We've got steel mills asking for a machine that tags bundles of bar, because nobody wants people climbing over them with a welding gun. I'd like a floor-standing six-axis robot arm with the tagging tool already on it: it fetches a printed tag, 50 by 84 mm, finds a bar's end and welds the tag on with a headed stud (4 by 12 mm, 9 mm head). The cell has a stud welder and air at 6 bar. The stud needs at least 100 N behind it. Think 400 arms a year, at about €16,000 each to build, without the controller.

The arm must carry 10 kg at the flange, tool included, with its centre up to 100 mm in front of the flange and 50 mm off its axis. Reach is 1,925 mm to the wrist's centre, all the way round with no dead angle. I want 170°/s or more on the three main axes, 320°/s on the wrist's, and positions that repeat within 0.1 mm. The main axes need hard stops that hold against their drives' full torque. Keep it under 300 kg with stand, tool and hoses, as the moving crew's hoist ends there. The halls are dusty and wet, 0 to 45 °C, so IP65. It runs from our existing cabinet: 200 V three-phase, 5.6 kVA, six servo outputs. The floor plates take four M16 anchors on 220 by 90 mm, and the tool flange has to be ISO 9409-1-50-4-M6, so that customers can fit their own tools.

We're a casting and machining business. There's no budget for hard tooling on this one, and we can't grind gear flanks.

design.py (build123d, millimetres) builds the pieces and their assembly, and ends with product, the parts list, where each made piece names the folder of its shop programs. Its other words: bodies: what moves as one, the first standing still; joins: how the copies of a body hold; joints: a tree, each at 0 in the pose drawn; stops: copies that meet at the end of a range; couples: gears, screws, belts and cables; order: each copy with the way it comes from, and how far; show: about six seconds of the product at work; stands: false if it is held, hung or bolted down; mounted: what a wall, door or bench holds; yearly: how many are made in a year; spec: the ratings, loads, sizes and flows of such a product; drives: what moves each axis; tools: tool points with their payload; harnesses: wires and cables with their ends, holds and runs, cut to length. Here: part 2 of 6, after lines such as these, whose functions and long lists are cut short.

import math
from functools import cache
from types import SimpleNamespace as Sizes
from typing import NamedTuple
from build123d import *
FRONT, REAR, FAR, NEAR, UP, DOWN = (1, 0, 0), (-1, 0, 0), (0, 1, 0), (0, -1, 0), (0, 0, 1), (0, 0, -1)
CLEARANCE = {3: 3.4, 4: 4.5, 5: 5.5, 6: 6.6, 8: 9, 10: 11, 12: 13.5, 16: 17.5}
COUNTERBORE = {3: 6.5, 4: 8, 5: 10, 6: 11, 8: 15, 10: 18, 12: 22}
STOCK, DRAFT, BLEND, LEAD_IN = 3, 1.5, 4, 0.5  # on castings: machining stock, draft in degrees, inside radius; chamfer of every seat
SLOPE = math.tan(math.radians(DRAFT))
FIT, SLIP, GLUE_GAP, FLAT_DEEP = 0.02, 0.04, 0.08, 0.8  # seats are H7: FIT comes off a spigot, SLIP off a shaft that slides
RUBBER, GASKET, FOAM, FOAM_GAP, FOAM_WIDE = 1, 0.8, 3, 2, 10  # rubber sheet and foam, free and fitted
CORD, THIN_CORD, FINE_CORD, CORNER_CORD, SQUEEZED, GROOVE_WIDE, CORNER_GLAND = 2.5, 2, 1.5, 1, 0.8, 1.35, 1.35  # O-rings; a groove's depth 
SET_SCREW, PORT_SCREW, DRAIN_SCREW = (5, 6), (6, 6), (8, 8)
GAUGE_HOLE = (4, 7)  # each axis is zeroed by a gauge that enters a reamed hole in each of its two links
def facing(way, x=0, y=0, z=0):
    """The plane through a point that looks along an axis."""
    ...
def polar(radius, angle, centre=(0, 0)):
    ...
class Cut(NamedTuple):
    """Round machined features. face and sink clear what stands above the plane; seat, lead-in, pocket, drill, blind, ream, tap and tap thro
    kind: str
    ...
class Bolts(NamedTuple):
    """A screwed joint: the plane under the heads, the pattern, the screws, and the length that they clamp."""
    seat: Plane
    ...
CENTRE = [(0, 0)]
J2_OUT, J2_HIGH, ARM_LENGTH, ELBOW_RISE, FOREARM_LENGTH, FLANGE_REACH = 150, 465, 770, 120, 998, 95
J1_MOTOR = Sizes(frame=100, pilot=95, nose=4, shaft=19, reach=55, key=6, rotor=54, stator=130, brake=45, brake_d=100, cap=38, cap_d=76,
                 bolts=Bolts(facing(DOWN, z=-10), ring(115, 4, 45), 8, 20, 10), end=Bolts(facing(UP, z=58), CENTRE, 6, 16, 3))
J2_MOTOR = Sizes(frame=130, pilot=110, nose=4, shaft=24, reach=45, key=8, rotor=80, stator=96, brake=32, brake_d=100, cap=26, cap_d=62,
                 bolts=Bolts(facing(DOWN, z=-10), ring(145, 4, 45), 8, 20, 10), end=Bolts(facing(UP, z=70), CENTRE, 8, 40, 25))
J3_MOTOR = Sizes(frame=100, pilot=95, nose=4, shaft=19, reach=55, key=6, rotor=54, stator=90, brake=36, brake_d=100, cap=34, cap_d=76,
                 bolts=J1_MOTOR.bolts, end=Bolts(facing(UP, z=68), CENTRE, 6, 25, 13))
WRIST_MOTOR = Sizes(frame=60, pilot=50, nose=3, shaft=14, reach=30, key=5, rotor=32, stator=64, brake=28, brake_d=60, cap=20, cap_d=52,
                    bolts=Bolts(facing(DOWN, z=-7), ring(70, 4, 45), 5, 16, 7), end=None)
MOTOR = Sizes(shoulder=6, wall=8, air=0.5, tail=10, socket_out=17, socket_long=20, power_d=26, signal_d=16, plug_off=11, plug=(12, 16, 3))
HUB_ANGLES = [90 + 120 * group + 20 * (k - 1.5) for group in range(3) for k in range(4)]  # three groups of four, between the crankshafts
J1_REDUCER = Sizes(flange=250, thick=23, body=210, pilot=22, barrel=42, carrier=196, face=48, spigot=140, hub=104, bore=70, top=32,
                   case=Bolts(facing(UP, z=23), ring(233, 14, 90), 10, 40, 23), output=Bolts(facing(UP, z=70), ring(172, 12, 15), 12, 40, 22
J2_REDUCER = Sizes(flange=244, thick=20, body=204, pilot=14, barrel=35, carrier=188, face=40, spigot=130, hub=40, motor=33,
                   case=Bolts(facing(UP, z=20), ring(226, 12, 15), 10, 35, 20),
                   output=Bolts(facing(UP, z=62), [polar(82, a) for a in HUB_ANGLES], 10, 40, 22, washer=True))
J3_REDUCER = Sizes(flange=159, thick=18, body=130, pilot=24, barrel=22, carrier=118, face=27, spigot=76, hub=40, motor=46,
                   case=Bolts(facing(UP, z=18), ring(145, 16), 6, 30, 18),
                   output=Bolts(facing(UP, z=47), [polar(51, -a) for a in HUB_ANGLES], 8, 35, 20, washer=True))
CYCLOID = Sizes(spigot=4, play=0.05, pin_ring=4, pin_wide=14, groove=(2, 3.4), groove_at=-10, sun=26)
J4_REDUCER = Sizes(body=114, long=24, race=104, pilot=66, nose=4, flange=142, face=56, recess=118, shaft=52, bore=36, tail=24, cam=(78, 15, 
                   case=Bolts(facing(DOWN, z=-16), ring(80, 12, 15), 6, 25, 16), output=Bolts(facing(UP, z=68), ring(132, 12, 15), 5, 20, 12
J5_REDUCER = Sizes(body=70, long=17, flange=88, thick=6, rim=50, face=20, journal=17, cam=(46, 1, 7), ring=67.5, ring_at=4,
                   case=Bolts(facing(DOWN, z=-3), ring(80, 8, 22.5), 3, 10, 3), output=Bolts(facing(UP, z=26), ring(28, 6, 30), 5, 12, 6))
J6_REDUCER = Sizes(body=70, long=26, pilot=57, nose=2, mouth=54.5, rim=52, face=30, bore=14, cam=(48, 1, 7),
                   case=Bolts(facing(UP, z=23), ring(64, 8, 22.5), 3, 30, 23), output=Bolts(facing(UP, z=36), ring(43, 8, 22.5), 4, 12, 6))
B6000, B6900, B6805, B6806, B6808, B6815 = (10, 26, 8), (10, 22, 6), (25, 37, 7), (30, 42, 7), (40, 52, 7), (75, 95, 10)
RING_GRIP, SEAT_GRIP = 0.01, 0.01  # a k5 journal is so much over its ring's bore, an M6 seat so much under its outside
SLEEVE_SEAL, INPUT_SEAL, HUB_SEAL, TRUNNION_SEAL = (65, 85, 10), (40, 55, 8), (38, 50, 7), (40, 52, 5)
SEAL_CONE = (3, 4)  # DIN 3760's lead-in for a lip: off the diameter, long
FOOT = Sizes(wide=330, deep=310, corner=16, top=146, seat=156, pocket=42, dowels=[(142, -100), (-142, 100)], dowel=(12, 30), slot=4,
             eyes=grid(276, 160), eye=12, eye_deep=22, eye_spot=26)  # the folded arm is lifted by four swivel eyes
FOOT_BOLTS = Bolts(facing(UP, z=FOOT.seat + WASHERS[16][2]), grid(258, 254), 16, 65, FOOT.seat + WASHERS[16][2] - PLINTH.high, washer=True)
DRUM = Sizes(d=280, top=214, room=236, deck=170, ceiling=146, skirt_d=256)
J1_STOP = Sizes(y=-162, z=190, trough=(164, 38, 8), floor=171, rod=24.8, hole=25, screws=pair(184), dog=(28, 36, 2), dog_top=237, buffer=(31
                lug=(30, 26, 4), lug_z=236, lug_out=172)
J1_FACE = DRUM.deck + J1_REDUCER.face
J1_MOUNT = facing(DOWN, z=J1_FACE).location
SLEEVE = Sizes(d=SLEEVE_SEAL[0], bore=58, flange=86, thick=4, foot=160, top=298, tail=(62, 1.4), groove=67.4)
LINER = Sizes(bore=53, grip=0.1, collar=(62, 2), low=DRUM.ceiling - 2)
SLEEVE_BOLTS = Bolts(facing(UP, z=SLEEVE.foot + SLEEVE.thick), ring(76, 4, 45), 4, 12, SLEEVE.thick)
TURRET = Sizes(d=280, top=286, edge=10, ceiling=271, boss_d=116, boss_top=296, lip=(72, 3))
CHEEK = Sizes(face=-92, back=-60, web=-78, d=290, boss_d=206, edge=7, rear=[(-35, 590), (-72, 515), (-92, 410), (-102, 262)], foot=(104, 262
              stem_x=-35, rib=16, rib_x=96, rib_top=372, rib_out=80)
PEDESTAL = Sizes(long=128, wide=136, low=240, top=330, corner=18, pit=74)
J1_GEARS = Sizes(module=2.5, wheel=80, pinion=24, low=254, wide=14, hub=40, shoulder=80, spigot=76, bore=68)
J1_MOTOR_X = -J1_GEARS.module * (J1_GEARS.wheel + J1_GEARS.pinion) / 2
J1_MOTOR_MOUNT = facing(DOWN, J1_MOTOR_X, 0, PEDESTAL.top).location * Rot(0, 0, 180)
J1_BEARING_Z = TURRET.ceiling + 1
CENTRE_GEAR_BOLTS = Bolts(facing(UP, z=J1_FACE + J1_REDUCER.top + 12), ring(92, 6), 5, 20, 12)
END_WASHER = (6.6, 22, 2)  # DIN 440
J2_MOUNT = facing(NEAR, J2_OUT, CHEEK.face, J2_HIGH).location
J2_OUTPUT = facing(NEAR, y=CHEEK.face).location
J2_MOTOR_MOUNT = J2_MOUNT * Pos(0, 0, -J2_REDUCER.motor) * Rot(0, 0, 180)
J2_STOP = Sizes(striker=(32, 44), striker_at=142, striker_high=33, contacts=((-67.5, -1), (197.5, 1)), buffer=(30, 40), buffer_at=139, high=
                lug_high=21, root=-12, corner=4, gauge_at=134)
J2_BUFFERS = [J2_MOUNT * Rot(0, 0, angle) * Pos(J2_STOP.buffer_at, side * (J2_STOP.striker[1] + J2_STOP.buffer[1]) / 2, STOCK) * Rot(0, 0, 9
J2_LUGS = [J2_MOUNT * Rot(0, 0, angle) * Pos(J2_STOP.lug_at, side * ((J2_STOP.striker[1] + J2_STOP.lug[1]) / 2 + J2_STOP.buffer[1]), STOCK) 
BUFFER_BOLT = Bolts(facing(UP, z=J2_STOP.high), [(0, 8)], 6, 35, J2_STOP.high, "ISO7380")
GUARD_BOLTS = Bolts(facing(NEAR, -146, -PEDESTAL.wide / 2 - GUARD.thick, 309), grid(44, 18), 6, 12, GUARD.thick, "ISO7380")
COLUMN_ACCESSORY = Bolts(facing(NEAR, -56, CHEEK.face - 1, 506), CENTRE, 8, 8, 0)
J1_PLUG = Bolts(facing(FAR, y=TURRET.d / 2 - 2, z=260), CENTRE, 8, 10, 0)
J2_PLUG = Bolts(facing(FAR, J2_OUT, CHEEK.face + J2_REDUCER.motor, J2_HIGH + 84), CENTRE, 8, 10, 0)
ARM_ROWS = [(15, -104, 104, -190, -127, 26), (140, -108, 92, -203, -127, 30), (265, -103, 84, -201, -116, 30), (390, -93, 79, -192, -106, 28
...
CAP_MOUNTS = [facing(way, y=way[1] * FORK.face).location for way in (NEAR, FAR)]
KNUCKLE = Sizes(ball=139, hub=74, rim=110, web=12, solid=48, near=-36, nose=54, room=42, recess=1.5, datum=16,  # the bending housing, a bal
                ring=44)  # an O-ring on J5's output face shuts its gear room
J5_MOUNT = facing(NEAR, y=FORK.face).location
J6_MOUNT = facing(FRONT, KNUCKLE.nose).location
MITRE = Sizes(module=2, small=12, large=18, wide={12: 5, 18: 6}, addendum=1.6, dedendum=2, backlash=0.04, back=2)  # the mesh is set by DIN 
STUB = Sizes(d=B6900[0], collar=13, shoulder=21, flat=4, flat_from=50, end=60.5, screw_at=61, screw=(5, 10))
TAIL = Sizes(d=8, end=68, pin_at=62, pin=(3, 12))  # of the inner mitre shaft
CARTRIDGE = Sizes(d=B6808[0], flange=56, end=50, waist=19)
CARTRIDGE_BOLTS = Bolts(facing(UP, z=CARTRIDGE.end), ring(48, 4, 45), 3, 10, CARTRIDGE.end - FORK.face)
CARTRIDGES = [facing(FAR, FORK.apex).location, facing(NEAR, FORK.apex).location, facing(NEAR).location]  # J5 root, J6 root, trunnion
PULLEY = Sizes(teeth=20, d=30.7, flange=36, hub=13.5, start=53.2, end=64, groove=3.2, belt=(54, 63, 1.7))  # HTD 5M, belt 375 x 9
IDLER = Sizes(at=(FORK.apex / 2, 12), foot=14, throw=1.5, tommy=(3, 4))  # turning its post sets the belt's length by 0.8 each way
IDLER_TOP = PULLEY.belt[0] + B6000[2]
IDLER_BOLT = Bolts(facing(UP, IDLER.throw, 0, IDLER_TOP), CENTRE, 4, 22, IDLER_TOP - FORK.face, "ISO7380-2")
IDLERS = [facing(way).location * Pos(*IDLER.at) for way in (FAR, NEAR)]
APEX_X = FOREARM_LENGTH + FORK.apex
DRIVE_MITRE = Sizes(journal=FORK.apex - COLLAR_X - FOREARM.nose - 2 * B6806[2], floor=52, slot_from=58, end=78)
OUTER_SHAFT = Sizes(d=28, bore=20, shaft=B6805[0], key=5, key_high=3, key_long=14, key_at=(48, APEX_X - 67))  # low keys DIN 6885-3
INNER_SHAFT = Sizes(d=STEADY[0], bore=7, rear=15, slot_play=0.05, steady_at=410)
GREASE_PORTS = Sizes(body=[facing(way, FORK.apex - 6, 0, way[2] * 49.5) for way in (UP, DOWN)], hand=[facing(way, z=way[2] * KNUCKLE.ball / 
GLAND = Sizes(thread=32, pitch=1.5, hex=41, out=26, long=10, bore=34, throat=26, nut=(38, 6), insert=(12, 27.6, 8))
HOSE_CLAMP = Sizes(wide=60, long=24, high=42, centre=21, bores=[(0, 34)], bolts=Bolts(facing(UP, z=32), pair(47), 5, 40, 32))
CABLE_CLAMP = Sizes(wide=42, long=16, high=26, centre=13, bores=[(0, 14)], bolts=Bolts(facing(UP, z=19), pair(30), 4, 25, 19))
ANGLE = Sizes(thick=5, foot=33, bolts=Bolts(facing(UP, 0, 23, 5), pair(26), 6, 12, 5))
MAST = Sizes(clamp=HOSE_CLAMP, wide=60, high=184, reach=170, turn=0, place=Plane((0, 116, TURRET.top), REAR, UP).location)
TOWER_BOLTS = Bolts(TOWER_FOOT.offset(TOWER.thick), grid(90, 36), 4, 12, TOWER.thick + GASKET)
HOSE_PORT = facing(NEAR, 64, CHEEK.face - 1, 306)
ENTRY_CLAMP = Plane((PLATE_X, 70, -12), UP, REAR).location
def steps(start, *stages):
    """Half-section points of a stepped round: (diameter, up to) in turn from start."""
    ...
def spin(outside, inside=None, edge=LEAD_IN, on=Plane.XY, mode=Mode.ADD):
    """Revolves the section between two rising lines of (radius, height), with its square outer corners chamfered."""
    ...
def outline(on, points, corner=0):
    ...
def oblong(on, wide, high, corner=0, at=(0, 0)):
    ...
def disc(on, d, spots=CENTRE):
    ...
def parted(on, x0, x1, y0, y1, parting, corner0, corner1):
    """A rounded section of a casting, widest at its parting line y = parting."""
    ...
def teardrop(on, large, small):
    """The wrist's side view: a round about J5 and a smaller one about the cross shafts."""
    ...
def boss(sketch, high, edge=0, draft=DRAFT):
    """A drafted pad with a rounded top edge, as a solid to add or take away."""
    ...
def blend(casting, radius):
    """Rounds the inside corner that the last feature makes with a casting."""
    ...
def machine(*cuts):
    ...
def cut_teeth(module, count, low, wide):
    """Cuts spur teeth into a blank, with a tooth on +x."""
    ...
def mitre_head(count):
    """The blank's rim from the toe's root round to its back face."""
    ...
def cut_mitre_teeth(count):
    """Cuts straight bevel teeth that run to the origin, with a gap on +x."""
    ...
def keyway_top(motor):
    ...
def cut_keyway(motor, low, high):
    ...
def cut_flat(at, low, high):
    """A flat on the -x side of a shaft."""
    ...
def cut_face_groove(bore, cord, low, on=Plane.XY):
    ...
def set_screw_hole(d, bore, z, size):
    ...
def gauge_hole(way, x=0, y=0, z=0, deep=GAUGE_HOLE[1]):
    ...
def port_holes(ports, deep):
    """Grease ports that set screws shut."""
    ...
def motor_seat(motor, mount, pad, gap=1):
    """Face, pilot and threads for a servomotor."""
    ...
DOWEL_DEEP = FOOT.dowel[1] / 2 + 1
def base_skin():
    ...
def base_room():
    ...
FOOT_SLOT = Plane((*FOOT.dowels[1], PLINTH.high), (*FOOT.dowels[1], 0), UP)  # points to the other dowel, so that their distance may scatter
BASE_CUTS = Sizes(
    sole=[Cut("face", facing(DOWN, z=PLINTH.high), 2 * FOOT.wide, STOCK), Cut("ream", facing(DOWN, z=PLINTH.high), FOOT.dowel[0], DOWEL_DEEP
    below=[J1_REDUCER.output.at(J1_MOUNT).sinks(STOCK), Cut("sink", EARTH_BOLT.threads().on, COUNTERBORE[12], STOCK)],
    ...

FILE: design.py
def make_base():
    with BuildPart() as base:
        add(base_skin())
        add(base_room(), mode=Mode.SUBTRACT)
        extrude(oblong(facing(UP, 0, J1_STOP.y, J1_STOP.floor), *J1_STOP.trough), DRUM.top - J1_STOP.floor, mode=Mode.SUBTRACT)
        with BuildSketch(FOOT_SLOT):
            SlotCenterToCenter(FOOT.slot, FOOT.dowel[0])
        extrude(amount=DOWEL_DEEP, mode=Mode.SUBTRACT)
        machine(*BASE_CUTS.sole, FOOT_BOLTS.sinks(STOCK), *BASE_CUTS.below, *BASE_CUTS.above, *BASE_CUTS.nose, *BASE_CUTS.jig)
    return base.part


def cheek_outline(on, rear):
    """The column's upright: round about J2, and down to the turret by the given rear edge."""
    centre, r = (J2_OUT, J2_HIGH), CHEEK.d / 2
    with BuildSketch(on) as sketch:
        with BuildLine():
            ThreePointArc(polar(r, CHEEK.chin, centre), polar(r, 20, centre), polar(r, 96, centre))
            FilletPolyline(polar(r, 96, centre), *rear, radius=40)
            Polyline(rear[-1], CHEEK.foot, polar(r, CHEEK.chin, centre))
        make_face()
    return sketch.sketch


@cache
def column_skin():
    with BuildPart() as skin:
        extrude(disc(facing(UP, z=J1_FACE - STOCK), TURRET.d), TURRET.top - J1_FACE + STOCK)
        fillet(skin.edges().group_by(Axis.Z)[-1], TURRET.edge)
        deck = facing(UP, z=TURRET.top - 1)
        add(boss(disc(deck, TURRET.boss_d), TURRET.boss_top - TURRET.top + 1, 3, 10))
        blend(skin, BLEND)
        tall = PEDESTAL.top + STOCK - PEDESTAL.low
        add([boss(oblong(facing(way, J1_MOTOR_X, 0, PEDESTAL.low + tall / 2), PEDESTAL.long, tall, 12), PEDESTAL.wide / 2, 8) for way in (NEAR, FAR)])
        blend(skin, BLEND)
        add(boss(cheek_outline(facing(NEAR, y=CHEEK.web), CHEEK.rear), CHEEK.web - CHEEK.face + STOCK, CHEEK.edge))
        back = facing(FAR, J2_OUT, CHEEK.web, J2_HIGH)
        r, rim, top = CHEEK.d / 2 - 1, CHEEK.back - CHEEK.web, CHEEK.face + J2_REDUCER.motor + STOCK - CHEEK.web
        spin([(r, 0), (r, rim - 8), (r - 7, rim - 1), (CHEEK.boss_d / 2 + 12, rim + 5), (CHEEK.boss_d / 2, top)], edge=0, on=back)
        stem = [(CHEEK.stem_x - 40, CHEEK.foot[1]), (CHEEK.foot[0] - 4, CHEEK.foot[1]), polar(r - 4, CHEEK.chin, (J2_OUT, J2_HIGH)), (J2_OUT - r + 20, J2_HIGH + 60), (CHEEK.stem_x, J2_HIGH)]
        add(boss(outline(facing(FAR, y=CHEEK.web), [(x, -z) for x, z in stem[::-1]], 12), rim + 2, 6))
        rib = [(CHEEK.back - 6, TURRET.top - 12), (CHEEK.rib_out, TURRET.top - 12), (CHEEK.rib_out, TURRET.boss_top), (CHEEK.back - 6, CHEEK.rib_top)]
        with BuildPart() as gusset:
            extrude(outline(facing(FRONT, CHEEK.rib_x), rib), CHEEK.rib / 2, both=True)
            fillet(gusset.edges(), BLEND)
        sunk = STOCK - J2_STOP.root
        for lug in J2_LUGS:
            add(boss(oblong(Plane(lug).offset(-sunk), *[size + 2 * sunk * SLOPE for size in J2_STOP.lug], J2_STOP.corner), sunk + J2_STOP.lug_high, 2))
        add(boss(oblong(facing(FAR, 0, TURRET.d / 2 - 4, J1_STOP.lug_z), *J1_STOP.lug), J1_STOP.lug_out - TURRET.d / 2 + 4, 2))
    return skin.part


@cache
def column_room():
    with BuildPart() as room:
        spin(steps(J1_FACE - STOCK, (J1_REDUCER.body - 2 * STOCK, TURRET.ceiling - 2), (TURRET.lip[0] - 2 * STOCK, TURRET.boss_top + 1)), edge=0)
        extrude(disc(facing(UP, J1_MOTOR_X, 0, J1_GEARS.low - 4), PEDESTAL.pit), PEDESTAL.top + STOCK - J1_GEARS.low + 5)
    return room.part


@cache
def column_hollow():
    return boss(disc(Plane(J2_MOUNT * Pos(0, 0, STOCK) * Rot(180, 0, 0)), J2_REDUCER.body - 2 * STOCK), J2_REDUCER.pilot + STOCK, 4)


def reducer_seat(unit, mount, pad, high=STOCK + 1):
    """Face, pilot bore, seal bore and threads for the case of J2's or J3's reducer; the motor's pilot is centred on the last bore."""
    on, deep = Plane(mount), unit.pilot + 2
    return [Cut("face", on, pad, high), Cut("seat", on, unit.body, deep), Cut("seat", on.offset(-deep), INPUT_SEAL[1], INPUT_SEAL[2] + 1),
            Cut("seat", on.offset(-deep - INPUT_SEAL[2] - 1), unit.hub + 6, unit.motor - deep - INPUT_SEAL[2] + STOCK), unit.case.at(mount).threads()]


def grease_port(plug, deep):
    return [plug.sinks(STOCK), plug.threads(), Cut("drill", plug.seat, 6, deep)]


J1_SEAT, SEAL_SHOULDER = Plane(J1_MOUNT), facing(DOWN, z=TURRET.boss_top - TURRET.lip[1])
FIXTURE_HOLES = Cut("drill", J1_SEAT, 8.5, TURRET.top - J1_FACE, [J1_REDUCER.case.spots[k] for k in (6, 8)])  # two threads' cores go through
COLUMN_CUTS = Sizes(
    below=[Cut("face", J1_SEAT, TURRET.d + 4, STOCK), Cut("seat", J1_SEAT, J1_REDUCER.body, TURRET.ceiling - J1_FACE),
           Cut("seat", facing(DOWN, z=TURRET.ceiling), B6815[1], B6815[2] + 1.5),
           Cut("seat", facing(DOWN, z=J1_BEARING_Z + B6815[2] + 0.5), SLEEVE_SEAL[1], SEAL_SHOULDER.origin.Z - J1_BEARING_Z - B6815[2] - 0.5),
           Cut("pocket", SEAL_SHOULDER, TURRET.lip[0], TURRET.lip[1] + 0.5), J1_REDUCER.case.at(J1_MOUNT).threads(), FIXTURE_HOLES],
    near=[*reducer_seat(J2_REDUCER, J2_MOUNT, J2_REDUCER.flange + 4), GUARD_BOLTS.threads(), *[BUFFER_BOLT.at(place).threads() for place in J2_BUFFERS],
          COLUMN_ACCESSORY.sinks(STOCK), COLUMN_ACCESSORY.threads(), Cut("sink", HOSE_PORT, 50, 45), Cut("pocket", HOSE_PORT, GLAND.thread - GLAND.pitch, 40), Cut("tap", HOSE_PORT, GLAND.thread, GLAND.long + 3)],
    far=[*motor_seat(J2_MOTOR, J2_MOTOR_MOUNT, CHEEK.boss_d - 16), *grease_port(J2_PLUG, 22)[1:], *grease_port(J1_PLUG, 36)],
    above=motor_seat(J1_MOTOR, J1_MOTOR_MOUNT, 138, SQUEEZED * THIN_CORD),
    jig=[ANGLE.bolts.at(MAST.place).threads(), TOWER_BOLTS.threads(), gauge_hole(FRONT, TURRET.d / 2, 0, 230),
         gauge_hole(NEAR, J2_OUT, CHEEK.face - STOCK, J2_HIGH + J2_STOP.gauge_at, 40)])


def make_column():
    with BuildPart() as column:
        add(column_skin())
        add([column_room(), column_hollow()], mode=Mode.SUBTRACT)
        machine(*COLUMN_CUTS.below, *COLUMN_CUTS.near, *COLUMN_CUTS.far, *COLUMN_CUTS.above, *COLUMN_CUTS.jig)
    return column.part


def troughs(hub, bolts):
    """The two curved cast pockets in which a hub's screws sit: one group under the arm's beam, two round the boss."""
    radius, floor, pockets = math.hypot(*bolts.spots[0]), hub.face - bolts.grip, []
    for angle, span in ((hub.way, HUB_ANGLES[3] - HUB_ANGLES[0]), (hub.way + 180, HUB_ANGLES[-1] - HUB_ANGLES[4])):
        with BuildPart(mode=Mode.PRIVATE) as pocket:
            for y in (floor, floor - 70):
                with BuildSketch(facing(NEAR, 0, y, hub.z)):
                    with BuildLine(mode=Mode.PRIVATE):
                        path = CenterArc((0, 0), radius, angle - span / 2, span)
                    SlotArc(path, hub.trough + 2 * (floor - y) * SLOPE)
            loft(ruled=True)
        pockets.append(pocket.part)
    return pockets


HUBS = [(SHOULDER_HUB, J2_REDUCER), (ELBOW_HUB, J3_REDUCER)]


@cache
def lower_arm_skin():
    with BuildPart() as skin:
        loft([parted(facing(UP, z=z), x0, x1, y0, y1, ARM.parting, corner, ARM.corner) for z, x0, x1, y0, y1, corner in ARM_ROWS])
        for hub, unit in HUBS:
            near, r = Plane((0, ARM.parting, hub.z), (0, 0, -hub.way), NEAR), hub.d / 2
            low, high = ARM.parting - hub.face - STOCK, ARM.parting - hub.rim
            spin([(r + low * SLOPE, low), (r, 0.5), (r - high * SLOPE, high - 3), (r - high * SLOPE - 3, high)], edge=0, on=near)
            add(boss(disc(near, hub.boss_d), ARM.parting - hub.boss, 7))
            add(troughs(hub, unit.output), mode=Mode.SUBTRACT)
        for pad in ARM_PADS:
            add(boss(oblong(pad.offset(-ARM_PAD.deep / 2), ARM_PAD.wide, ARM_PAD.high, ARM_PAD.corner), ARM_PAD.deep / 2 + 2, draft=5))
            blend(skin, BLEND / 2)
        add(boss(oblong(STRIKER.offset(-8), *J2_STOP.striker[::-1], J2_STOP.corner), J2_STOP.striker_high + 8, 2))
        x, _, z = ELBOW_STOP.position
        add(boss(disc(facing(FAR, x, ARM.parting, z), J3_STOP.ear), ELBOW_HUB.face + STOCK - ARM.parting))
        add(boss(disc(facing(NEAR, x, ARM.parting, z), J3_STOP.ear), ARM.wall, ARM.wall - 2))
    return skin.part


@cache
def lower_arm_room():
    with BuildPart() as room:
        w = ARM.wall
        loft([parted(facing(UP, z=z), x0 + w, x1 - w, y0 + w, y1 - w, ARM.parting, corner - w, ARM.corner / 3)
              for z, x0, x1, y0, y1, corner in [(ARM.hollow, *ARM_ROWS[1][1:]), *ARM_ROWS[2:-1]]])
        for z in ARM.windows:
            extrude(disc(facing(FAR, 0, ARM.parting, z), ARM.window_d - 5), 70, taper=DRAFT)
        add(boss(oblong(Plane(STRIKER.location * Rot(180, 0, 0)), J2_STOP.striker[1] + w, 64, 16, (0, -10)), 2 * w, 4), mode=Mode.SUBTRACT)
    return room.part


def hub_room(hub):
    return boss(disc(facing(NEAR, 0, hub.face + STOCK, hub.z), hub.room[0]), hub.face + STOCK - hub.room[1], 6)


ARM_BOLTS = [J2_REDUCER.output.at(J2_OUTPUT), J3_REDUCER.output.at(J3_OUTPUT)]
WINDOWS = [facing(FAR, 0, y, z) for y, z in zip(ARM.window_seat, ARM.windows)]
ARM_CUTS = Sizes(
    inner=[*[cut for hub, unit in HUBS for on in [facing(FAR, 0, hub.face, hub.z)]
             for cut in (Cut("face", on, hub.faced, 3 * STOCK), Cut("seat", on, unit.spigot, CYCLOID.spigot + SQUEEZED * CORD))],
           Cut("seat", Plane(ELBOW_STOP), J3_STOP.pin, J3_STOP.deep),
           *[cut for on in WINDOWS for cut in (Cut("face", on, ARM.cap[0] + 2, 6), Cut("seat", on, ARM.window_d, ARM.wall + 3))]],
    outer=[*[bolts.sinks(STOCK) for bolts in ARM_BOLTS], *[Cut("face", pad, ARM_PAD.wide + 8, STOCK) for pad in ARM_PADS],
           *[bolt.sinks(4) for bolt in ACCESSORY_BOLTS]],
    ports=[plug.threads(18) for plug in HUB_PLUGS],
    jig=[*[bolts.threads(ARM.wall + 4) for bolts in (*ACCESSORY_BOLTS, HOSE_CLAMP.bolts.at(ARM_PADS[0].location))], HOSE_CLAMP.bolts.at(ARM_PADS[1].location).threads(),
         gauge_hole(FAR, 0, SHOULDER_HUB.face + J2_STOP.striker_high, J2_STOP.gauge_at), gauge_hole(REAR, -ELBOW_HUB.d / 2, ELBOW_HUB.face - 10, ARM_LENGTH)])


def make_lower_arm():
    with BuildPart() as arm:
        add(lower_arm_skin())
        add([lower_arm_room(), hub_room(SHOULDER_HUB), hub_room(ELBOW_HUB)], mode=Mode.SUBTRACT)
        machine(*[bolts.holes() for bolts in ARM_BOLTS], *ARM_CUTS.inner, *ARM_CUTS.outer, *ARM_CUTS.ports, *ARM_CUTS.jig)
    return arm.part


def lug_outline(on, inset=0):
    low, high = ([polar(r, angle, (0, -ELBOW_RISE)) for r in (LUG.root, reach)] for angle, reach in LUG.flanks)
    with BuildSketch(on) as sketch:
        Polygon(*low, *[LUG.tip] * (not inset), *high[::-1], align=None)
        if inset:
            offset(amount=-inset, kind=Kind.INTERSECTION)
        fillet(sketch.vertices(), LUG.pocket_corner if inset else LUG.corner)
    return sketch.sketch


def crotch_outline(on):
    """Fills the angle between the barrel and the gear case's back."""
    r, back = NECK.crotch, CASE_ROWS[0][0]
    x = back - r + NECK.sunk
    z = math.sqrt((BARREL.d / 2 + r - NECK.sunk) ** 2 - x ** 2) - ELBOW_RISE
    with BuildSketch(on) as sketch:
        Polygon((0, -ELBOW_RISE), (back + r, -ELBOW_RISE), (back + r, z), (x, z), align=None)
        with Locations((x, z)):
            Circle(r, mode=Mode.SUBTRACT)
    return sketch.sketch


def far_web():
    """The web behind the parting, blended into a root that lies just inside the gear case."""
    on, high = facing(FAR, y=GEAR_CASE.parting), BARREL.web_back - GEAR_CASE.parting
    back, low = CASE_ROWS[0][0], GEAR_CASE.half - 3 * NECK.sunk
    root = [(back, low / 2), (GEAR_CASE.front, low / 2), (GEAR_CASE.front, low - 2 * NECK.sunk), (back + NECK.heel - NECK.sunk, low), (back, low - NECK.heel + NECK.sunk)]
    with BuildPart() as web:
        add(boss(outline(on, [(x, -z) for x, z in BARREL.web[::-1]], 10), high, 6))
        extrude(outline(on, root, NECK.blend), high + NECK.blend + 1)
        blend(web, NECK.blend)
    return web.part


@cache
def elbow_skin():
    case = GEAR_CASE
    with BuildPart() as skin:
        loft([parted(Plane((x, 0, 0), UP, REAR), -half, top, -half, half, case.parting, half + case.parting - 2, corner) for x, top, half, corner in CASE_ROWS], ruled=True)
        split(bisect_by=Plane((CASE_ROWS[0][0], case.parting, NECK.heel - case.half), z_dir=(1, -SLOPE, 1)))
        extrude(outline(facing(FRONT, case.rear - STOCK), PLATE.outline, PLATE.corner), 8)
        near, far = (facing(way, 0, case.parting, -ELBOW_RISE) for way in (NEAR, FAR))
        add(boss(disc(near, BARREL.d), case.parting - J3_FACE + STOCK))
        add(boss(disc(far, BARREL.d), BARREL.back - case.parting, 4))
        add(boss(disc(far, BARREL.boss_d + 12), J3_FACE + J3_REDUCER.motor + STOCK - case.parting, draft=10))
        add(boss(outline(facing(NEAR, y=case.parting), BARREL.web, 10), case.parting - J3_FACE - 1, 4))
        add(far_web())
        for y in (J3_FACE + 1, BARREL.back):
            extrude(crotch_outline(facing(NEAR, y=case.parting)), case.parting - y, taper=DRAFT)
        add(boss(disc(ELBOW_ACCESSORY.seat.offset(2 - ELBOW_BOSS[1]), ELBOW_BOSS[0]), ELBOW_BOSS[1], 2))
        add(boss(lug_outline(facing(NEAR, y=case.parting - 8)), case.parting - 8 - LUG.face, 2))
        loft([lug_outline(facing(NEAR, y=y), rim) for y, rim in ((LUG.floor, LUG.foot), (LUG.face, LUG.rim))], ruled=True, mode=Mode.SUBTRACT)
    return skin.part


def gear_room(on):
    with BuildSketch(on) as sketch:
        Circle(GEAR_CASE.room)
        j4, j5 = (Vector(polar(SPUR_CENTRES, side)) for side in (J4_SIDE, J5_SIDE))
        SlotCenterPoint((j4 + j5) / 2, j4, 2 * GEAR_CASE.pinion_room[0])
        with Locations(j5):
            Circle(GEAR_CASE.pinion_room[1])
        fillet([v for v in sketch.vertices() if v.Y > 10 and abs(math.hypot(v.X, v.Y) - GEAR_CASE.room) < 0.01], 15)
    return sketch.sketch


@cache
def elbow_room():
    case = GEAR_CASE
    with BuildPart() as room:
        extrude(gear_room(facing(FRONT, case.rear - STOCK)), case.floor - 2 - case.rear + STOCK)
        spin(steps(case.floor - 3, (J4_REDUCER.pilot - 2 * STOCK, J4_FACE + STOCK), (case.skirt - 2 * STOCK, case.front + STOCK)), edge=0, on=facing(FRONT))
    return room.part


@cache
def elbow_hollow():
    return boss(disc(Plane(J3_MOUNT * Pos(0, 0, STOCK) * Rot(180, 0, 0)), J3_REDUCER.body - 2 * STOCK), J3_REDUCER.pilot + STOCK, 4)


CASE_BACK = Plane((GEAR_CASE.rear, 0, 0), NEAR, REAR)
DOWEL_SPOTS = [(-y, z) for y, z in PLATE.dowels]
ELBOW_CUTS = Sizes(
    front=[Cut("face", facing(FRONT, GEAR_CASE.front), 4 * GEAR_CASE.half, STOCK), Cut("pocket", facing(FRONT, GEAR_CASE.front), GEAR_CASE.skirt, GEAR_CASE.front - J4_FACE),
           Cut("seat", Plane(J4_MOUNT), J4_REDUCER.pilot, J4_REDUCER.case.grip + 2), Cut("drill", Plane(J4_MOUNT), CLEARANCE[6], J4_REDUCER.case.grip + 1, J4_REDUCER.case.spots)],
    near=[*reducer_seat(J3_REDUCER, J3_MOUNT, BARREL.d + 2, J3_FACE - LUG.face), HOOD_BOLTS._replace(spots=HOOD_BOLTS.spots[:1]).threads()],
    far=[*motor_seat(J3_MOTOR, J3_MOTOR_MOUNT, BARREL.boss_d + 2), *grease_port(J3_PLUG, 22)[1:], ELBOW_ACCESSORY.sinks(STOCK), ELBOW_ACCESSORY.threads(),
         *[cut for plug in GEAR_PLUGS for cut in (plug.sinks(2 * STOCK), *grease_port(plug, 32)[1:])]],
    rear=[J4_REDUCER.case.at(J4_MOUNT).sinks(2), Cut("ream", CASE_BACK, PLATE.dowel[0], PLATE.dowel[1] / 2 + 1, DOWEL_SPOTS)],
    jig=[SHROUD_BOLTS.at(AXIS).threads(), PLATE_BOLTS.threads(), COVER_BOLTS.threads(), gauge_hole(REAR, -BARREL.d / 2, J3_FACE + 9, -ELBOW_RISE), gauge_hole(FAR, 96, GEAR_CASE.half)])


def make_elbow_housing():
    with BuildPart() as housing:
        add(elbow_skin())
        add([elbow_room(), elbow_hollow()], mode=Mode.SUBTRACT)
        extrude(outline(facing(FRONT, GEAR_CASE.rear), PLATE.outline, PLATE.corner), -STOCK, mode=Mode.SUBTRACT)
        machine(*ELBOW_CUTS.front, *ELBOW_CUTS.near, *ELBOW_CUTS.far, *ELBOW_CUTS.rear, *ELBOW_CUTS.jig)
    return housing.part


@cache
def shroud_casting():
    s, high = SHROUD, SHROUD_LONG + 2 * STOCK
    with BuildPart() as casting:
        add(boss(oblong(facing(UP, z=GEAR_CASE.front - STOCK), s.side, s.side, s.corner), high, s.edge))
        add(boss(disc(facing(DOWN, z=s.front + STOCK), s.mouth - STOCK), high), mode=Mode.SUBTRACT)
    return casting.part


SHROUD_BACK, SHROUD_LONG = facing(DOWN, z=GEAR_CASE.front), SHROUD.front - GEAR_CASE.front
SHROUD_HOLES = [SHROUD_BOLTS.holes(), gauge_hole(FRONT, SHROUD.side / 2, 0, J4_FACE + J4_REDUCER.face + J4_REDUCER.output.grip / 2)]


def make_reducer_shroud():
    with BuildPart() as shroud:
        add(shroud_casting())
        machine(*[Cut("face", on, 2 * SHROUD.side, STOCK) for on in (SHROUD_BACK, SHROUD_BOLTS.seat)], Cut("pocket", SHROUD_BACK, GEAR_CASE.skirt, SHROUD_LONG - SHROUD.lip),
                Cut("pocket", SHROUD_BACK, SHROUD.mouth, SHROUD_LONG), *SHROUD_HOLES)
    return shroud.part


@cache
def cover_cup(wall=0):
    """The motor cover's skin, or with a wall the room inside it."""
    high, rake = COVER.rake
    with BuildPart() as cup:
        with BuildSketch(Plane((COVER_X + 2, 0, 0), NEAR, REAR)) as mouth:
            Polygon(*[(-y, z) for y, z in COVER.outline[::-1]], align=None)
            fillet(mouth.vertices(), COVER.corner)
            if wall:
                offset(amount=-wall)
        extrude(amount=COVER_X - COVER.end + 30, taper=1.1)
        for angle in (0, rake):
            split(bisect_by=Plane(Pos(COVER.end, 0, high) * Rot(0, 90 + angle, 0)).offset(wall))
        fillet([edge for face in cup.faces().sort_by(Axis.X)[:2] for edge in face.edges()], COVER.edge - wall)
    return cup.part


def cover_step(points, y, wide, wall=0):
    """A step of the cover's rear, or with a wall the room that it gives the motors' leads."""
    with BuildPart() as step:
        with BuildSketch(facing(NEAR, y=y)) as side:
            Polygon(*points, align=None)
            fillet(side.vertices(), COVER.edge + 1)
            if wall:
                offset(amount=-wall)
        extrude(amount=wide / 2 - wall, both=True)
        fillet(step.faces().filter_by(Axis.Y).edges(), COVER.edge - 1 - wall)
    return step.part


@cache
def motor_cover_room():
    with BuildPart() as room:
        add([cover_cup(COVER.wall), *[cover_step(*step, COVER.wall) for step in COVER_STEPS]])
    return room.part


@cache
def motor_cover_skin():
    with BuildPart() as skin:
        add([cover_cup(), *[cover_step(*step) for step in COVER_STEPS]])
        rim = Plane((COVER_X + 2, 0, 0), NEAR, REAR)
        add(boss(outline(rim, [(-y, z) for y, z in PLATE.outline[::-1]], PLATE.corner), COVER.flange + 2 + COVER.seat[2]))
        blend(skin, BLEND / 2)
        for z in COVER.ribs:
            add(boss(oblong(rim, 24, COVER.rib[0] + 6, 4, (GEAR_CASE.half - 7.5, z)), COVER_X - COVER.rib[1], draft=1.1))
    return skin.part


# The screws' seats are milled in from the flange's upper and lower edge
COVER_SEATS = [(y, z + math.copysign((COVER.seat[0] - COUNTERBORE[COVER_BOLTS.size]) / 2, z)) for y, z in COVER_BOLTS.spots]  # a side cutter faces the flange from behind
COVER_CUTS = Sizes(
    rim=[Cut("face", facing(FRONT, COVER_X, 0, 26), 4 * GEAR_CASE.half, 2)],
    side=[Cut("face", facing(NEAR, -6, -GEAR_CASE.half, 55), 2 * GEAR_CASE.half, 5)],
    jig=[COVER_BOLTS.holes(), HOOD_BOLTS._replace(spots=HOOD_BOLTS.spots[1:]).threads(18)])
ENTRY_NOTCH = (CABLE_CLAMP.wide + 2 * FOAM_GAP, CABLE_CLAMP.high + FOAM_GAP)


def make_motor_cover():
    with BuildPart() as cover:
        add(motor_cover_skin())
        add(motor_cover_room(), mode=Mode.SUBTRACT)
        extrude(disc(COVER_BOLTS.seat, COVER.seat[0], COVER_SEATS), COVER.seat[1], mode=Mode.SUBTRACT)
        extrude(oblong(Plane(ENTRY_CLAMP), ENTRY_NOTCH[0], 2 * CABLE_CLAMP.long), ENTRY_NOTCH[1], mode=Mode.SUBTRACT)
        machine(*COVER_CUTS.rim, *COVER_CUTS.side, *COVER_CUTS.jig)
    return cover.part


FOREARM_ROOT = [*steps(FOREARM_START - FOREARM.spigot, (J4_REDUCER.recess - FIT, FOREARM_START), (FOREARM.flange, FOREARM_START + J4_REDUCER.output.grip)),
                (FOREARM.skin[0][0], FOREARM_START + J4_REDUCER.output.grip)]
FOREARM_TIP = [(COLLAR_D / 2, FOREARM_END), *steps(FOREARM_END, (B6806[1] - SLIP, FOREARM_END + FOREARM.nose - 0.1))]
FOREARM_TURN = Rot(0, 0, FOREARM.turn)
FOREARM_BOLTS = J4_REDUCER.output.at(FOREARM_TURN.inverse() * Pos(0, 0, J4_FACE))
COLLAR_BOLTS = WRIST_BOLTS.at((AXIS * FOREARM_TURN).inverse() * Pos(FOREARM_LENGTH, 0, 0))
FOREARM_GAUGE = Plane(FOREARM_TURN.inverse() * facing(FRONT, FOREARM.flange / 2, 0, FOREARM_START + J4_REDUCER.output.grip / 2).location)
FOREARM_CUTS = [FOREARM_BOLTS.holes(), COLLAR_BOLTS.holes(), Cut("ream", FOREARM_GAUGE, *GAUGE_HOLE)]


def make_forearm():
    with BuildPart() as forearm:
        core = [(FOREARM.core[0][0], FOREARM_ROOT[0][1]), *FOREARM.core, (FOREARM.core[-1][0], FOREARM_TIP[-1][1])]
        spin(FOREARM_ROOT + FOREARM.skin + FOREARM_TIP, core, edge=0)
        rims = forearm.edges().filter_by(GeomType.CIRCLE).group_by(Axis.Z)
        chamfer([rims[0].sort_by(SortBy.RADIUS)[-1], rims[-1].sort_by(SortBy.RADIUS)[-1]], LEAD_IN)
        flat, long = FOREARM.flats
        with BuildSketch(facing(DOWN, z=FOREARM_END - WRIST_BOLTS.grip)):
            with PolarLocations(flat + COLLAR_D / 2, 4):
                Rectangle(COLLAR_D, COLLAR_D)
        extrude(amount=long, mode=Mode.SUBTRACT)
        machine(*FOREARM_CUTS)
    return forearm.part

@cache
def wrist_skin():
    with BuildPart() as skin:
        rows = [(-y, *radii) for y, *radii in WRIST_ROWS[:0:-1]] + WRIST_ROWS
        loft([teardrop(facing(FAR, y=y), large, small) for y, large, small in rows])
        spin([*steps(COLLAR_X - STOCK, (COLLAR_D, COLLAR_X + FORK.collar)), (FORK.neck, FORK.apex)], edge=0, on=facing(FRONT))
        blend(skin, 2 * BLEND)
    return skin.part


@cache
def wrist_room():
    with BuildPart() as room:
        extrude(disc(facing(FAR, FORK.apex), FORK.core), COLLAR_D / 2, both=True)
        extrude(disc(facing(REAR, FORK.apex), FORK.core - 2), FORK.apex - COLLAR_X + STOCK)
    return room.part


@cache
def fork_gap():
    """What the bending housing's ball and the J6 reducer sweep."""
    r, wide = KNUCKLE.ball / 2 + FORK.play, 2 * FORK.gap
    with BuildPart() as gap:
        Sphere(r, rotation=(90, 0, 0))
        Box(3 * r, wide, 3 * r, mode=Mode.INTERSECT)
        Box(2 * r, wide, 2 * r + wide, align=(Align.MIN, Align.CENTER, Align.CENTER))
        for side in (-1, 1):
            with BuildSketch(Plane(Rot(0, side * FORK.sweep, 0) * AXIS)):
                SlotCenterPoint((0, side * r / 2), (0, 0), wide)
            extrude(amount=-COLLAR_X)
    return gap.part


CHEEKS, CHEEK_THICK = [Plane(mount) for mount in CAP_MOUNTS], FORK.face - FORK.gap


def cheek_cuts(side):
    on, cap = CHEEKS[side], CAP_BOLTS.at(CAP_MOUNTS[side])
    return [Cut("face", on, 2 * (CAP_ROWS[0][2] + 1 - FORK.apex), 8), CARTRIDGE_BOLTS.at(CARTRIDGES[1 - side]).threads(),
            Cut("lead-in", on, CARTRIDGE.d, CORNER_GLAND * CORNER_CORD, [(FORK.apex, 0)] if side else [(FORK.apex, 0), (0, 0)]),
            (J5_REDUCER.case.at(J5_MOUNT) if side else CARTRIDGE_BOLTS.at(CARTRIDGES[2])).threads(CHEEK_THICK),
            cap._replace(spots=cap.spots[:1]).threads(CHEEK_THICK), cap._replace(spots=cap.spots[1:]).threads(), IDLER_BOLT.at(IDLERS[1 - side]).threads()]


COLLAR_FACE, ROOT_SEAT = facing(REAR, COLLAR_X), FOREARM.nose + 2 * B6806[2]
WRIST_CUTS = Sizes(near=cheek_cuts(0),
                   far=[*cheek_cuts(1), Cut("seat", CHEEKS[1], CARTRIDGE.d, 2 * FORK.face + 0.5, [(FORK.apex, 0)]), Cut("seat", CHEEKS[1], J5_REDUCER.body, CHEEK_THICK + 1),
                        Cut("seat", CHEEKS[0].offset(0.5), CARTRIDGE.d, CHEEK_THICK + 0.5)],
                   root=[Cut("face", COLLAR_FACE, COLLAR_D + 4, STOCK), Cut("seat", COLLAR_FACE, B6806[1] - SEAT_GRIP, ROOT_SEAT),
                         Cut("pocket", COLLAR_FACE.offset(-ROOT_SEAT), CARTRIDGE.d - 0.5, 24), WRIST_BOLTS.threads()],
                   jig=[*port_holes(GREASE_PORTS.body, 32), gauge_hole(UP, COLLAR_X + FORK.collar / 2, 0, COLLAR_D / 2)])


def make_wrist_body():
    with BuildPart() as body:
        add(wrist_skin())
        add([wrist_room(), fork_gap()], mode=Mode.SUBTRACT)
        machine(*WRIST_CUTS.far, *WRIST_CUTS.near, *WRIST_CUTS.root, *WRIST_CUTS.jig)
    return body.part


def cap_room_outline(on):
    with BuildSketch(on) as sketch:
        Circle(CAP.room[0])
        with Locations((FORK.apex, 0)):
            Circle(CAP.room[1])
        with Locations((FORK.apex / 2, 0)):
            Rectangle(-FORK.apex, 2 * CAP.belt_room + 10)
            SlotCenterToCenter(2 * IDLER.at[1], CAP.idler_room + 2, rotation=90)
        fillet([v for v in sketch.vertices() if abs(v.Y) > 1], 8)
    return sketch.sketch


def cap_outline(inset):
    """The cover's joint face, drawn in from its edge."""
    return teardrop(Plane.XY, *[radius - inset for radius in CAP_ROWS[0][1:]])


@cache
def wrist_cover_shell():
    with BuildPart() as shell:
        loft([teardrop(facing(UP, z=z), large, small) for z, large, small in CAP_ROWS])
        add(boss(disc(facing(UP, z=CAP_ROWS[-1][0]), CAP.boss[0]), CAP.boss[1], 1, 10))
        extrude(cap_room_outline(Plane.XY), CAP.room_high, taper=3, mode=Mode.SUBTRACT)
        with BuildSketch(facing(UP, FORK.apex / 2)):
            SlotCenterToCenter(-FORK.apex, 2 * CAP.belt_room + 2)
        extrude(amount=CAP.belt_high, taper=3, mode=Mode.SUBTRACT)
        extrude(disc(Plane.XY, CAP.idler_room, [IDLER.at]), CAP.idler_high, taper=3, mode=Mode.SUBTRACT)
        add([boss(disc(facing(DOWN, *spot, CAP.belt_high), CAP.post), CAP.belt_high) for spot in CAP_BOLTS.spots])
    return shell.part


CAP_CUTS = [CAP_BOLTS.sinks(CAP_ROWS[-1][0] - CAP_BOLTS.seat.origin.Z), CAP_BOLTS.holes()]


def make_wrist_cover():
    with BuildPart() as cover:
        add(wrist_cover_shell())
        extrude(cap_outline(CAP.lip) - cap_outline(CAP.lip + CAP.rebate), FOAM_GAP, dir=UP, mode=Mode.SUBTRACT)
        machine(*CAP_CUTS)
    return cover.part


J5_OUTPUT_Y = FORK.face - J5_REDUCER.face


def ball_pocket(on):
    """The hollow between the bending housing's hub and its rim."""
    k = KNUCKLE
    with BuildSketch(on) as sketch:
        with BuildLine(mode=Mode.PRIVATE):
            path = CenterArc((0, 0), (k.hub + k.rim) / 4, k.solid, 360 - 2 * k.solid)
        SlotArc(path, (k.rim - k.hub) / 2)
    return sketch.sketch


@cache
def bending_housing_skin():
    k, half = KNUCKLE, -KNUCKLE.near
    with BuildPart() as skin:
        Sphere(k.ball / 2, rotation=(90, 0, 0))
        front = k.nose + STOCK
        extrude(outline(Plane.XY, [(-k.ball, -half), (front - half * SLOPE, -half), (front, 0), (front - half * SLOPE, half), (-k.ball, half)]), k.ball, both=True, mode=Mode.INTERSECT)
        add([boss(ball_pocket(facing(way, y=-way[1] * half)), half - k.web / 2, BLEND, 2 * DRAFT) for way in (NEAR, FAR)], mode=Mode.SUBTRACT)
        add(boss(disc(facing(NEAR, y=half), k.hub + 2 * STOCK), half - J5_OUTPUT_Y - k.recess - STOCK), mode=Mode.SUBTRACT)
        add(boss(disc(facing(NEAR, y=k.near), k.hub - 2 * STOCK), STOCK))
    return skin.part


KNUCKLE_NEAR, KNUCKLE_FAR = facing(NEAR, y=KNUCKLE.near), facing(FAR, y=J5_OUTPUT_Y + KNUCKLE.recess)
KNUCKLE_GROOVE = facing(FAR, y=J5_OUTPUT_Y - SQUEEZED * FINE_CORD)
TRUNNION_SEAT = TRUNNION_SEAL[2] + 0.5 + B6808[2]
KNUCKLE_CUTS = Sizes(
    near=[Cut("face", KNUCKLE_NEAR, KNUCKLE.hub + 4, 4), Cut("seat", KNUCKLE_NEAR, B6808[1] - SEAT_GRIP, TRUNNION_SEAT), Cut("pocket", KNUCKLE_NEAR.offset(-TRUNNION_SEAT), B6808[1] - 4, 1),
          Cut("pocket", KNUCKLE_NEAR.offset(-TRUNNION_SEAT - 1), KNUCKLE.room, J5_OUTPUT_Y - J5_REDUCER.output.grip - KNUCKLE.near - TRUNNION_SEAT - 1),
          Cut("ream", facing(NEAR, y=J5_OUTPUT_Y - J5_REDUCER.output.grip), KNUCKLE.datum, 2 * J5_REDUCER.output.grip)],
    far=[Cut("face", KNUCKLE_FAR, KNUCKLE.hub + 3, 8), Cut("seat", KNUCKLE_FAR, J5_REDUCER.rim, KNUCKLE.recess),
         Cut("drill", facing(FAR, y=J5_OUTPUT_Y), CLEARANCE[5], J5_REDUCER.output.grip, J5_REDUCER.output.spots)],
    nose=[Cut("face", Plane(J6_MOUNT), KNUCKLE.ball, 4), Cut("seat", Plane(J6_MOUNT), J6_REDUCER.pilot, KNUCKLE.nose - FORK.face),
          Cut("lead-in", Plane(J6_MOUNT), J6_REDUCER.pilot, CORNER_GLAND * CORNER_CORD),
          Cut("seat", facing(FRONT, FORK.face), CARTRIDGE.d, FORK.face - 6), CARTRIDGE_BOLTS.at(AXIS).threads(), J6_REDUCER.case.at(J6_MOUNT).threads()],
    jig=[*port_holes(GREASE_PORTS.hand, (KNUCKLE.ball - KNUCKLE.room) / 2 + 1),
         *[Cut("ream", Plane(Rot(0, turn, 0) * AXIS).offset(KNUCKLE.ball / 2), *GAUGE_HOLE) for turn in (-110, 50)]])


def make_bending_housing():
    with BuildPart() as housing:
        add(bending_housing_skin())
        machine(*KNUCKLE_CUTS.near, *KNUCKLE_CUTS.far, *KNUCKLE_CUTS.nose, *KNUCKLE_CUTS.jig)
        cut_face_groove(KNUCKLE.ring, FINE_CORD, 0, KNUCKLE_GROOVE)
    return housing.part


# ======== Gears, shafts and other machined pieces

def make_cable_sleeve():
    with BuildPart() as sleeve:
        low = SLEEVE.foot - SLEEVE.tail[1]
        spin([*steps(low, (SLEEVE.tail[0], SLEEVE.foot), (SLEEVE.flange - FIT, SLEEVE.foot + SLEEVE.thick), (SLEEVE.d, SLEEVE.top - SEAL_CONE[1])), ((SLEEVE.d - SEAL_CONE[0]) / 2, SLEEVE.top)],
             steps(low, (SLEEVE.bore, SLEEVE.top)), 1)
        machine(SLEEVE_BOLTS.holes())
    return sleeve.part


def make_sleeve_liner():
    """Keeps the twisting wires off the steel."""
    top = SLEEVE.top + LINER.collar[1]
    with BuildPart() as liner:
        spin(steps(LINER.low, (SLEEVE.bore - 1, SLEEVE.foot), (SLEEVE.bore + LINER.grip, SLEEVE.top), (LINER.collar[0], top)), steps(LINER.low, (LINER.bore, top)), 1)
    return liner.part


def tip_d(module, count):
    return module * (count + 2)


CENTRE_GEAR_CUTS = [CENTRE_GEAR_BOLTS.sinks(6), CENTRE_GEAR_BOLTS.holes()]


def make_centre_gear():
    g, seat, top = J1_GEARS, J1_FACE + J1_REDUCER.top, J1_BEARING_Z + B6815[2]
    with BuildPart() as gear:
        spin(steps(seat - 3, (g.spigot - FIT, seat), (J1_REDUCER.hub, g.low), (tip_d(g.module, g.wheel), g.low + g.wide), (g.shoulder, J1_BEARING_Z), (B6815[0] + RING_GRIP, top)),
             steps(seat - 3, (g.bore, top)))
        cut_teeth(g.module, g.wheel, g.low, g.wide)
        machine(*CENTRE_GEAR_CUTS)
    return gear.part


J1_PINION_SEAT, J1_PINION_END = J1_MOTOR.end.seat.origin.Z - END_WASHER[2], PEDESTAL.top - J1_GEARS.low + 1
J1_PINION_TEETH = (J1_PINION_END - J1_GEARS.wide - 2, J1_GEARS.wide + 2)


def make_j1_pinion():
    g = J1_GEARS
    with BuildPart() as pinion:
        spin(steps(MOTOR.shoulder, (g.hub, J1_PINION_TEETH[0]), (tip_d(g.module, g.pinion), J1_PINION_END)),
             steps(MOTOR.shoulder, (J1_MOTOR.shaft, J1_PINION_SEAT), (END_WASHER[1] + 4, J1_PINION_END)))
        cut_teeth(g.module, g.pinion, *J1_PINION_TEETH)
        cut_keyway(J1_MOTOR, MOTOR.shoulder, J1_PINION_SEAT)
    return pinion.part


PINION_SCREW = set_screw_hole(SPURS.hub, WRIST_MOTOR.shaft, SPURS.screw_at, SET_SCREW[0])


def spur_pinion(teeth):
    with BuildPart() as pinion:
        spin(steps(0, (tip_d(SPURS.module, teeth), SPURS.wide), (SPURS.hub, PINION_LONG)), steps(0, (WRIST_MOTOR.shaft, PINION_LONG)))
        cut_teeth(SPURS.module, teeth, 0, SPURS.wide)
        cut_keyway(WRIST_MOTOR, 0, PINION_LONG)
        machine(PINION_SCREW)
    return pinion.part


def make_wrist_pinion():
    return spur_pinion(SPURS.pinion)


def make_j5_pinion():
    return spur_pinion(SPURS.j5_pinion)


TAIL_SEAT = B6805[1] + 0.03  # for retaining compound, which also seals it


def make_j4_wheel():
    start, seat = SPURS.j4_x, J4_FACE - J4_REDUCER.tail
    with BuildPart() as wheel:
        spin(steps(start, (tip_d(SPURS.module, SPURS.wheel), start + SPURS.wide), (J4_REDUCER.shaft + 2, seat), (J4_REDUCER.bore - FIT, seat + 3)),
             steps(start, (TAIL_SEAT, start + B6805[2]), (B6805[1] - 6, seat + 3)))
        cut_teeth(SPURS.module, SPURS.wheel, start, SPURS.wide)
        machine(J4_WHEEL_BOLTS.holes())
    return wheel.part


J5_WHEEL_SCREW = set_screw_hole(HUB_SEAL[0] - SEAL_CONE[0], OUTER_SHAFT.shaft, J5_WHEEL.screw_at, SET_SCREW[0])


def make_j5_wheel():
    """Its set screw sits in a step that the seal's lip passes clear of."""
    w = J5_WHEEL
    with BuildPart() as wheel:
        spin([*steps(w.start, (HUB_SEAL[0] - SEAL_CONE[0], w.cone_at)),
              *steps(w.cone_at + SEAL_CONE[1], (HUB_SEAL[0], SPURS.j5_x), (tip_d(SPURS.module, SPURS.j5_wheel), SPURS.j5_x + SPURS.wide), (w.nose, SPURS.j4_x))],
             steps(w.start, (OUTER_SHAFT.shaft, SPURS.j4_x)))
        cut_teeth(SPURS.module, SPURS.j5_wheel, SPURS.j5_x, SPURS.wide)
        cut_keyway(OUTER_SHAFT, w.start, SPURS.j4_x)
        machine(J5_WHEEL_SCREW)
    return wheel.part


STUB_BOLT = Bolts(facing(UP, z=STUB.screw_at), CENTRE, *STUB.screw, STUB.screw_at - STUB.end)
TAIL_PIN_HOLE = Cut("ream", facing(REAR, -TAIL.d / 2, 0, TAIL.pin_at), TAIL.pin[0], TAIL.d)
STUB_JOURNAL, STUB_SEAT = STUB.d + RING_GRIP, B6900[1] - SEAT_GRIP


def mitre_shaft(count, tail):
    head = mitre_head(count)
    with BuildPart() as shaft:
        spin([*head, *steps(head[-1][1], (STUB.collar, STUB.shoulder), (STUB_JOURNAL, CARTRIDGE.end), tail)], edge=0)
        chamfer(shaft.edges().sort_by(Axis.Z)[-1], LEAD_IN)
        cut_mitre_teeth(count)
    return shaft.part


def cross_shaft(count):
    with BuildPart() as shaft:
        add(mitre_shaft(count, (STUB.d - FIT, STUB.end)))
        cut_flat(STUB.flat, STUB.flat_from, STUB.end)
        machine(STUB_BOLT.threads())
    return shaft.part


def make_small_mitre_shaft():
    return cross_shaft(MITRE.small)


def make_large_mitre_shaft():
    return cross_shaft(MITRE.large)


def make_inner_mitre_shaft():
    with BuildPart() as shaft:
        add(mitre_shaft(MITRE.small, (TAIL.d - SLIP, TAIL.end)))
        machine(TAIL_PIN_HOLE)
    return shaft.part


def make_drive_mitre_gear():
    """The outer shaft slides into its socket, behind the bearings, with its key in the slot."""
    head, m, wide = mitre_head(MITRE.large), DRIVE_MITRE, B6900[2]
    with BuildPart() as gear:
        spin([*head, (head[-1][0], m.journal), *steps(m.journal, (B6806[0] + RING_GRIP, m.journal + 2 * B6806[2]), (B6806[0] - 0.2, m.end))],
             steps(head[0][1], (STUB_SEAT, STUB.shoulder + wide), (CARTRIDGE.waist, CARTRIDGE.end - wide), (STUB_SEAT, m.floor), (OUTER_SHAFT.shaft, m.end)), edge=0)
        chamfer(gear.edges().group_by(Axis.Z)[-1], LEAD_IN)
        cut_mitre_teeth(MITRE.large)
        extrude(oblong(facing(UP, B6806[0] / 2, 0, m.slot_from), B6806[0], OUTER_SHAFT.key), m.end - m.slot_from, mode=Mode.SUBTRACT)
    return gear.part


OUTER_END, INNER_END = APEX_X - DRIVE_MITRE.floor - END_FLOAT, APEX_X - CARTRIDGE.end - 2 * END_FLOAT
OUTER_FLAT = (OUTER_SHAFT.shaft / 2 - FLAT_DEEP, J5_WHEEL.start, J5_WHEEL.screw_at + 5)
KEY_SEATS = [Plane(((OUTER_SHAFT.shaft - OUTER_SHAFT.key_high) / 2, 0, z), UP, FRONT) for z in OUTER_SHAFT.key_at]
INNER_SLOT = (INNER_END + TAIL.pin[0], APEX_X - TAIL.pin_at - END_FLOAT)
INNER_PIN_HOLE = Cut("ream", facing(FAR, 0, INNER_SHAFT.d / 2, COUPLING.pin_at), COUPLING.pin[0], INNER_SHAFT.d + 2)


def make_shaft_key():
    with BuildPart() as key:
        with BuildSketch():
            SlotOverall(OUTER_SHAFT.key_long, OUTER_SHAFT.key)
        extrude(amount=OUTER_SHAFT.key_high)
    return key.part


def make_keyway_seal():
    # Sealant fills the J5 wheel's keyway behind the key, so that no grease passes under the hub's lip seal
    s, on, deep = OUTER_SHAFT, facing(UP, z=J5_WHEEL.start), keyway_top(OUTER_SHAFT)
    long = s.key_at[0] - s.key_long / 2 - J5_WHEEL.start
    with BuildPart() as seal:
        extrude(oblong(on, deep, s.key, at=(deep / 2, 0)), long)
        extrude(disc(on, s.shaft - FIT), long, mode=Mode.SUBTRACT)
    return seal.part


def make_outer_shaft():
    s, key = OUTER_SHAFT, make_shaft_key()
    with BuildPart() as shaft:
        spin(steps(J5_WHEEL.start, (s.shaft - FIT, SPURS.j4_x), (s.shaft + RING_GRIP, SPURS.j4_x + B6805[2]), (s.d, APEX_X - DRIVE_MITRE.end - 2 * END_FLOAT), (s.shaft - SLIP, OUTER_END)),
             steps(J5_WHEEL.start, (s.bore, OUTER_END)), edge=0)
        rims = shaft.edges().filter_by(GeomType.CIRCLE).group_by(Axis.Z)
        chamfer(rims[0] + rims[-1], LEAD_IN)
        with Locations(*KEY_SEATS):
            add(key, mode=Mode.SUBTRACT)
        cut_flat(*OUTER_FLAT)
    return shaft.part


def make_inner_shaft():
    """Pinned to the motor's coupling; its slot slides over the cross pin in the wrist."""
    s = INNER_SHAFT
    with BuildPart() as shaft:
        spin(steps(s.rear, (s.d - SLIP, INNER_END)), steps(s.rear, (s.bore, APEX_X - TAIL.end - 2 * END_FLOAT), (TAIL.d, INNER_END)), 0.3)
        with BuildSketch(facing(NEAR)):
            SlotCenterPoint(*[(0, z) for z in INNER_SLOT], TAIL.pin[0] + s.slot_play)
        extrude(amount=s.d, both=True, mode=Mode.SUBTRACT)
        machine(INNER_PIN_HOLE)
    return shaft.part


def tube(bore, outside, long, edge=0.3):
    with BuildPart() as part:
        spin(steps(0, (outside, long)), steps(0, (bore, long)), edge)
    return part.part


def make_bearing_spacer():
    """Takes the end screw's pull from one inner ring to the other."""
    return tube(STUB.d + 0.1, PULLEY.hub, CARTRIDGE.end - STUB.shoulder - 2 * B6900[2], 0.2)


IDLER_CUTS = [IDLER_BOLT.holes(), Cut("blind", facing(REAR, -IDLER.foot / 2, 0, (FORK.face + PULLEY.belt[0]) / 2), *IDLER.tommy)]


def idler_post_blank():
    with BuildPart() as blank:
        spin(steps(FORK.face, (IDLER.foot, PULLEY.belt[0]), (B6000[0] + RING_GRIP, IDLER_TOP - 0.2)), edge=0.3)
    return blank.part


def make_idler_post():
    with BuildPart() as post:
        add(idler_post_blank())
        machine(*IDLER_CUTS)
    return post.part


COUPLING_PIN = facing(FAR, 0, COUPLING.d / 2, COUPLING.pin_at)
COUPLING_CUTS = [set_screw_hole(COUPLING.d, WRIST_MOTOR.shaft, COUPLING.screw_at, SET_SCREW[0]), Cut("ream", COUPLING_PIN, COUPLING.pin[0], COUPLING.d + 2)]


def make_coupling():
    with BuildPart() as coupling:
        spin(steps(COUPLING.start, (COUPLING.d, COUPLING.end)), steps(COUPLING.start, (WRIST_MOTOR.shaft, COUPLING.step), (INNER_SHAFT.d, COUPLING.end)))
        cut_keyway(WRIST_MOTOR, COUPLING.start, COUPLING.end)
        machine(*COUPLING_CUTS)
    return coupling.part


def make_bearing_cartridge():
    c, seat, wide = CARTRIDGE, STUB_SEAT, B6900[2]
    with BuildPart() as cartridge:
        spin(steps(STUB.shoulder, (c.d - FIT, FORK.face), (c.flange, c.end)), steps(STUB.shoulder, (seat, STUB.shoulder + wide), (c.waist, c.end - wide), (seat, c.end)))
        machine(CARTRIDGE_BOLTS.holes())
    return cartridge.part


PLATE_PILOTS = [(J4_MOTOR_MOUNT, WRIST_MOTOR.pilot), (J5_MOTOR_MOUNT, WRIST_MOTOR.pilot), (AXIS * Pos(0, 0, PLATE_X), LANTERN.pilot)]
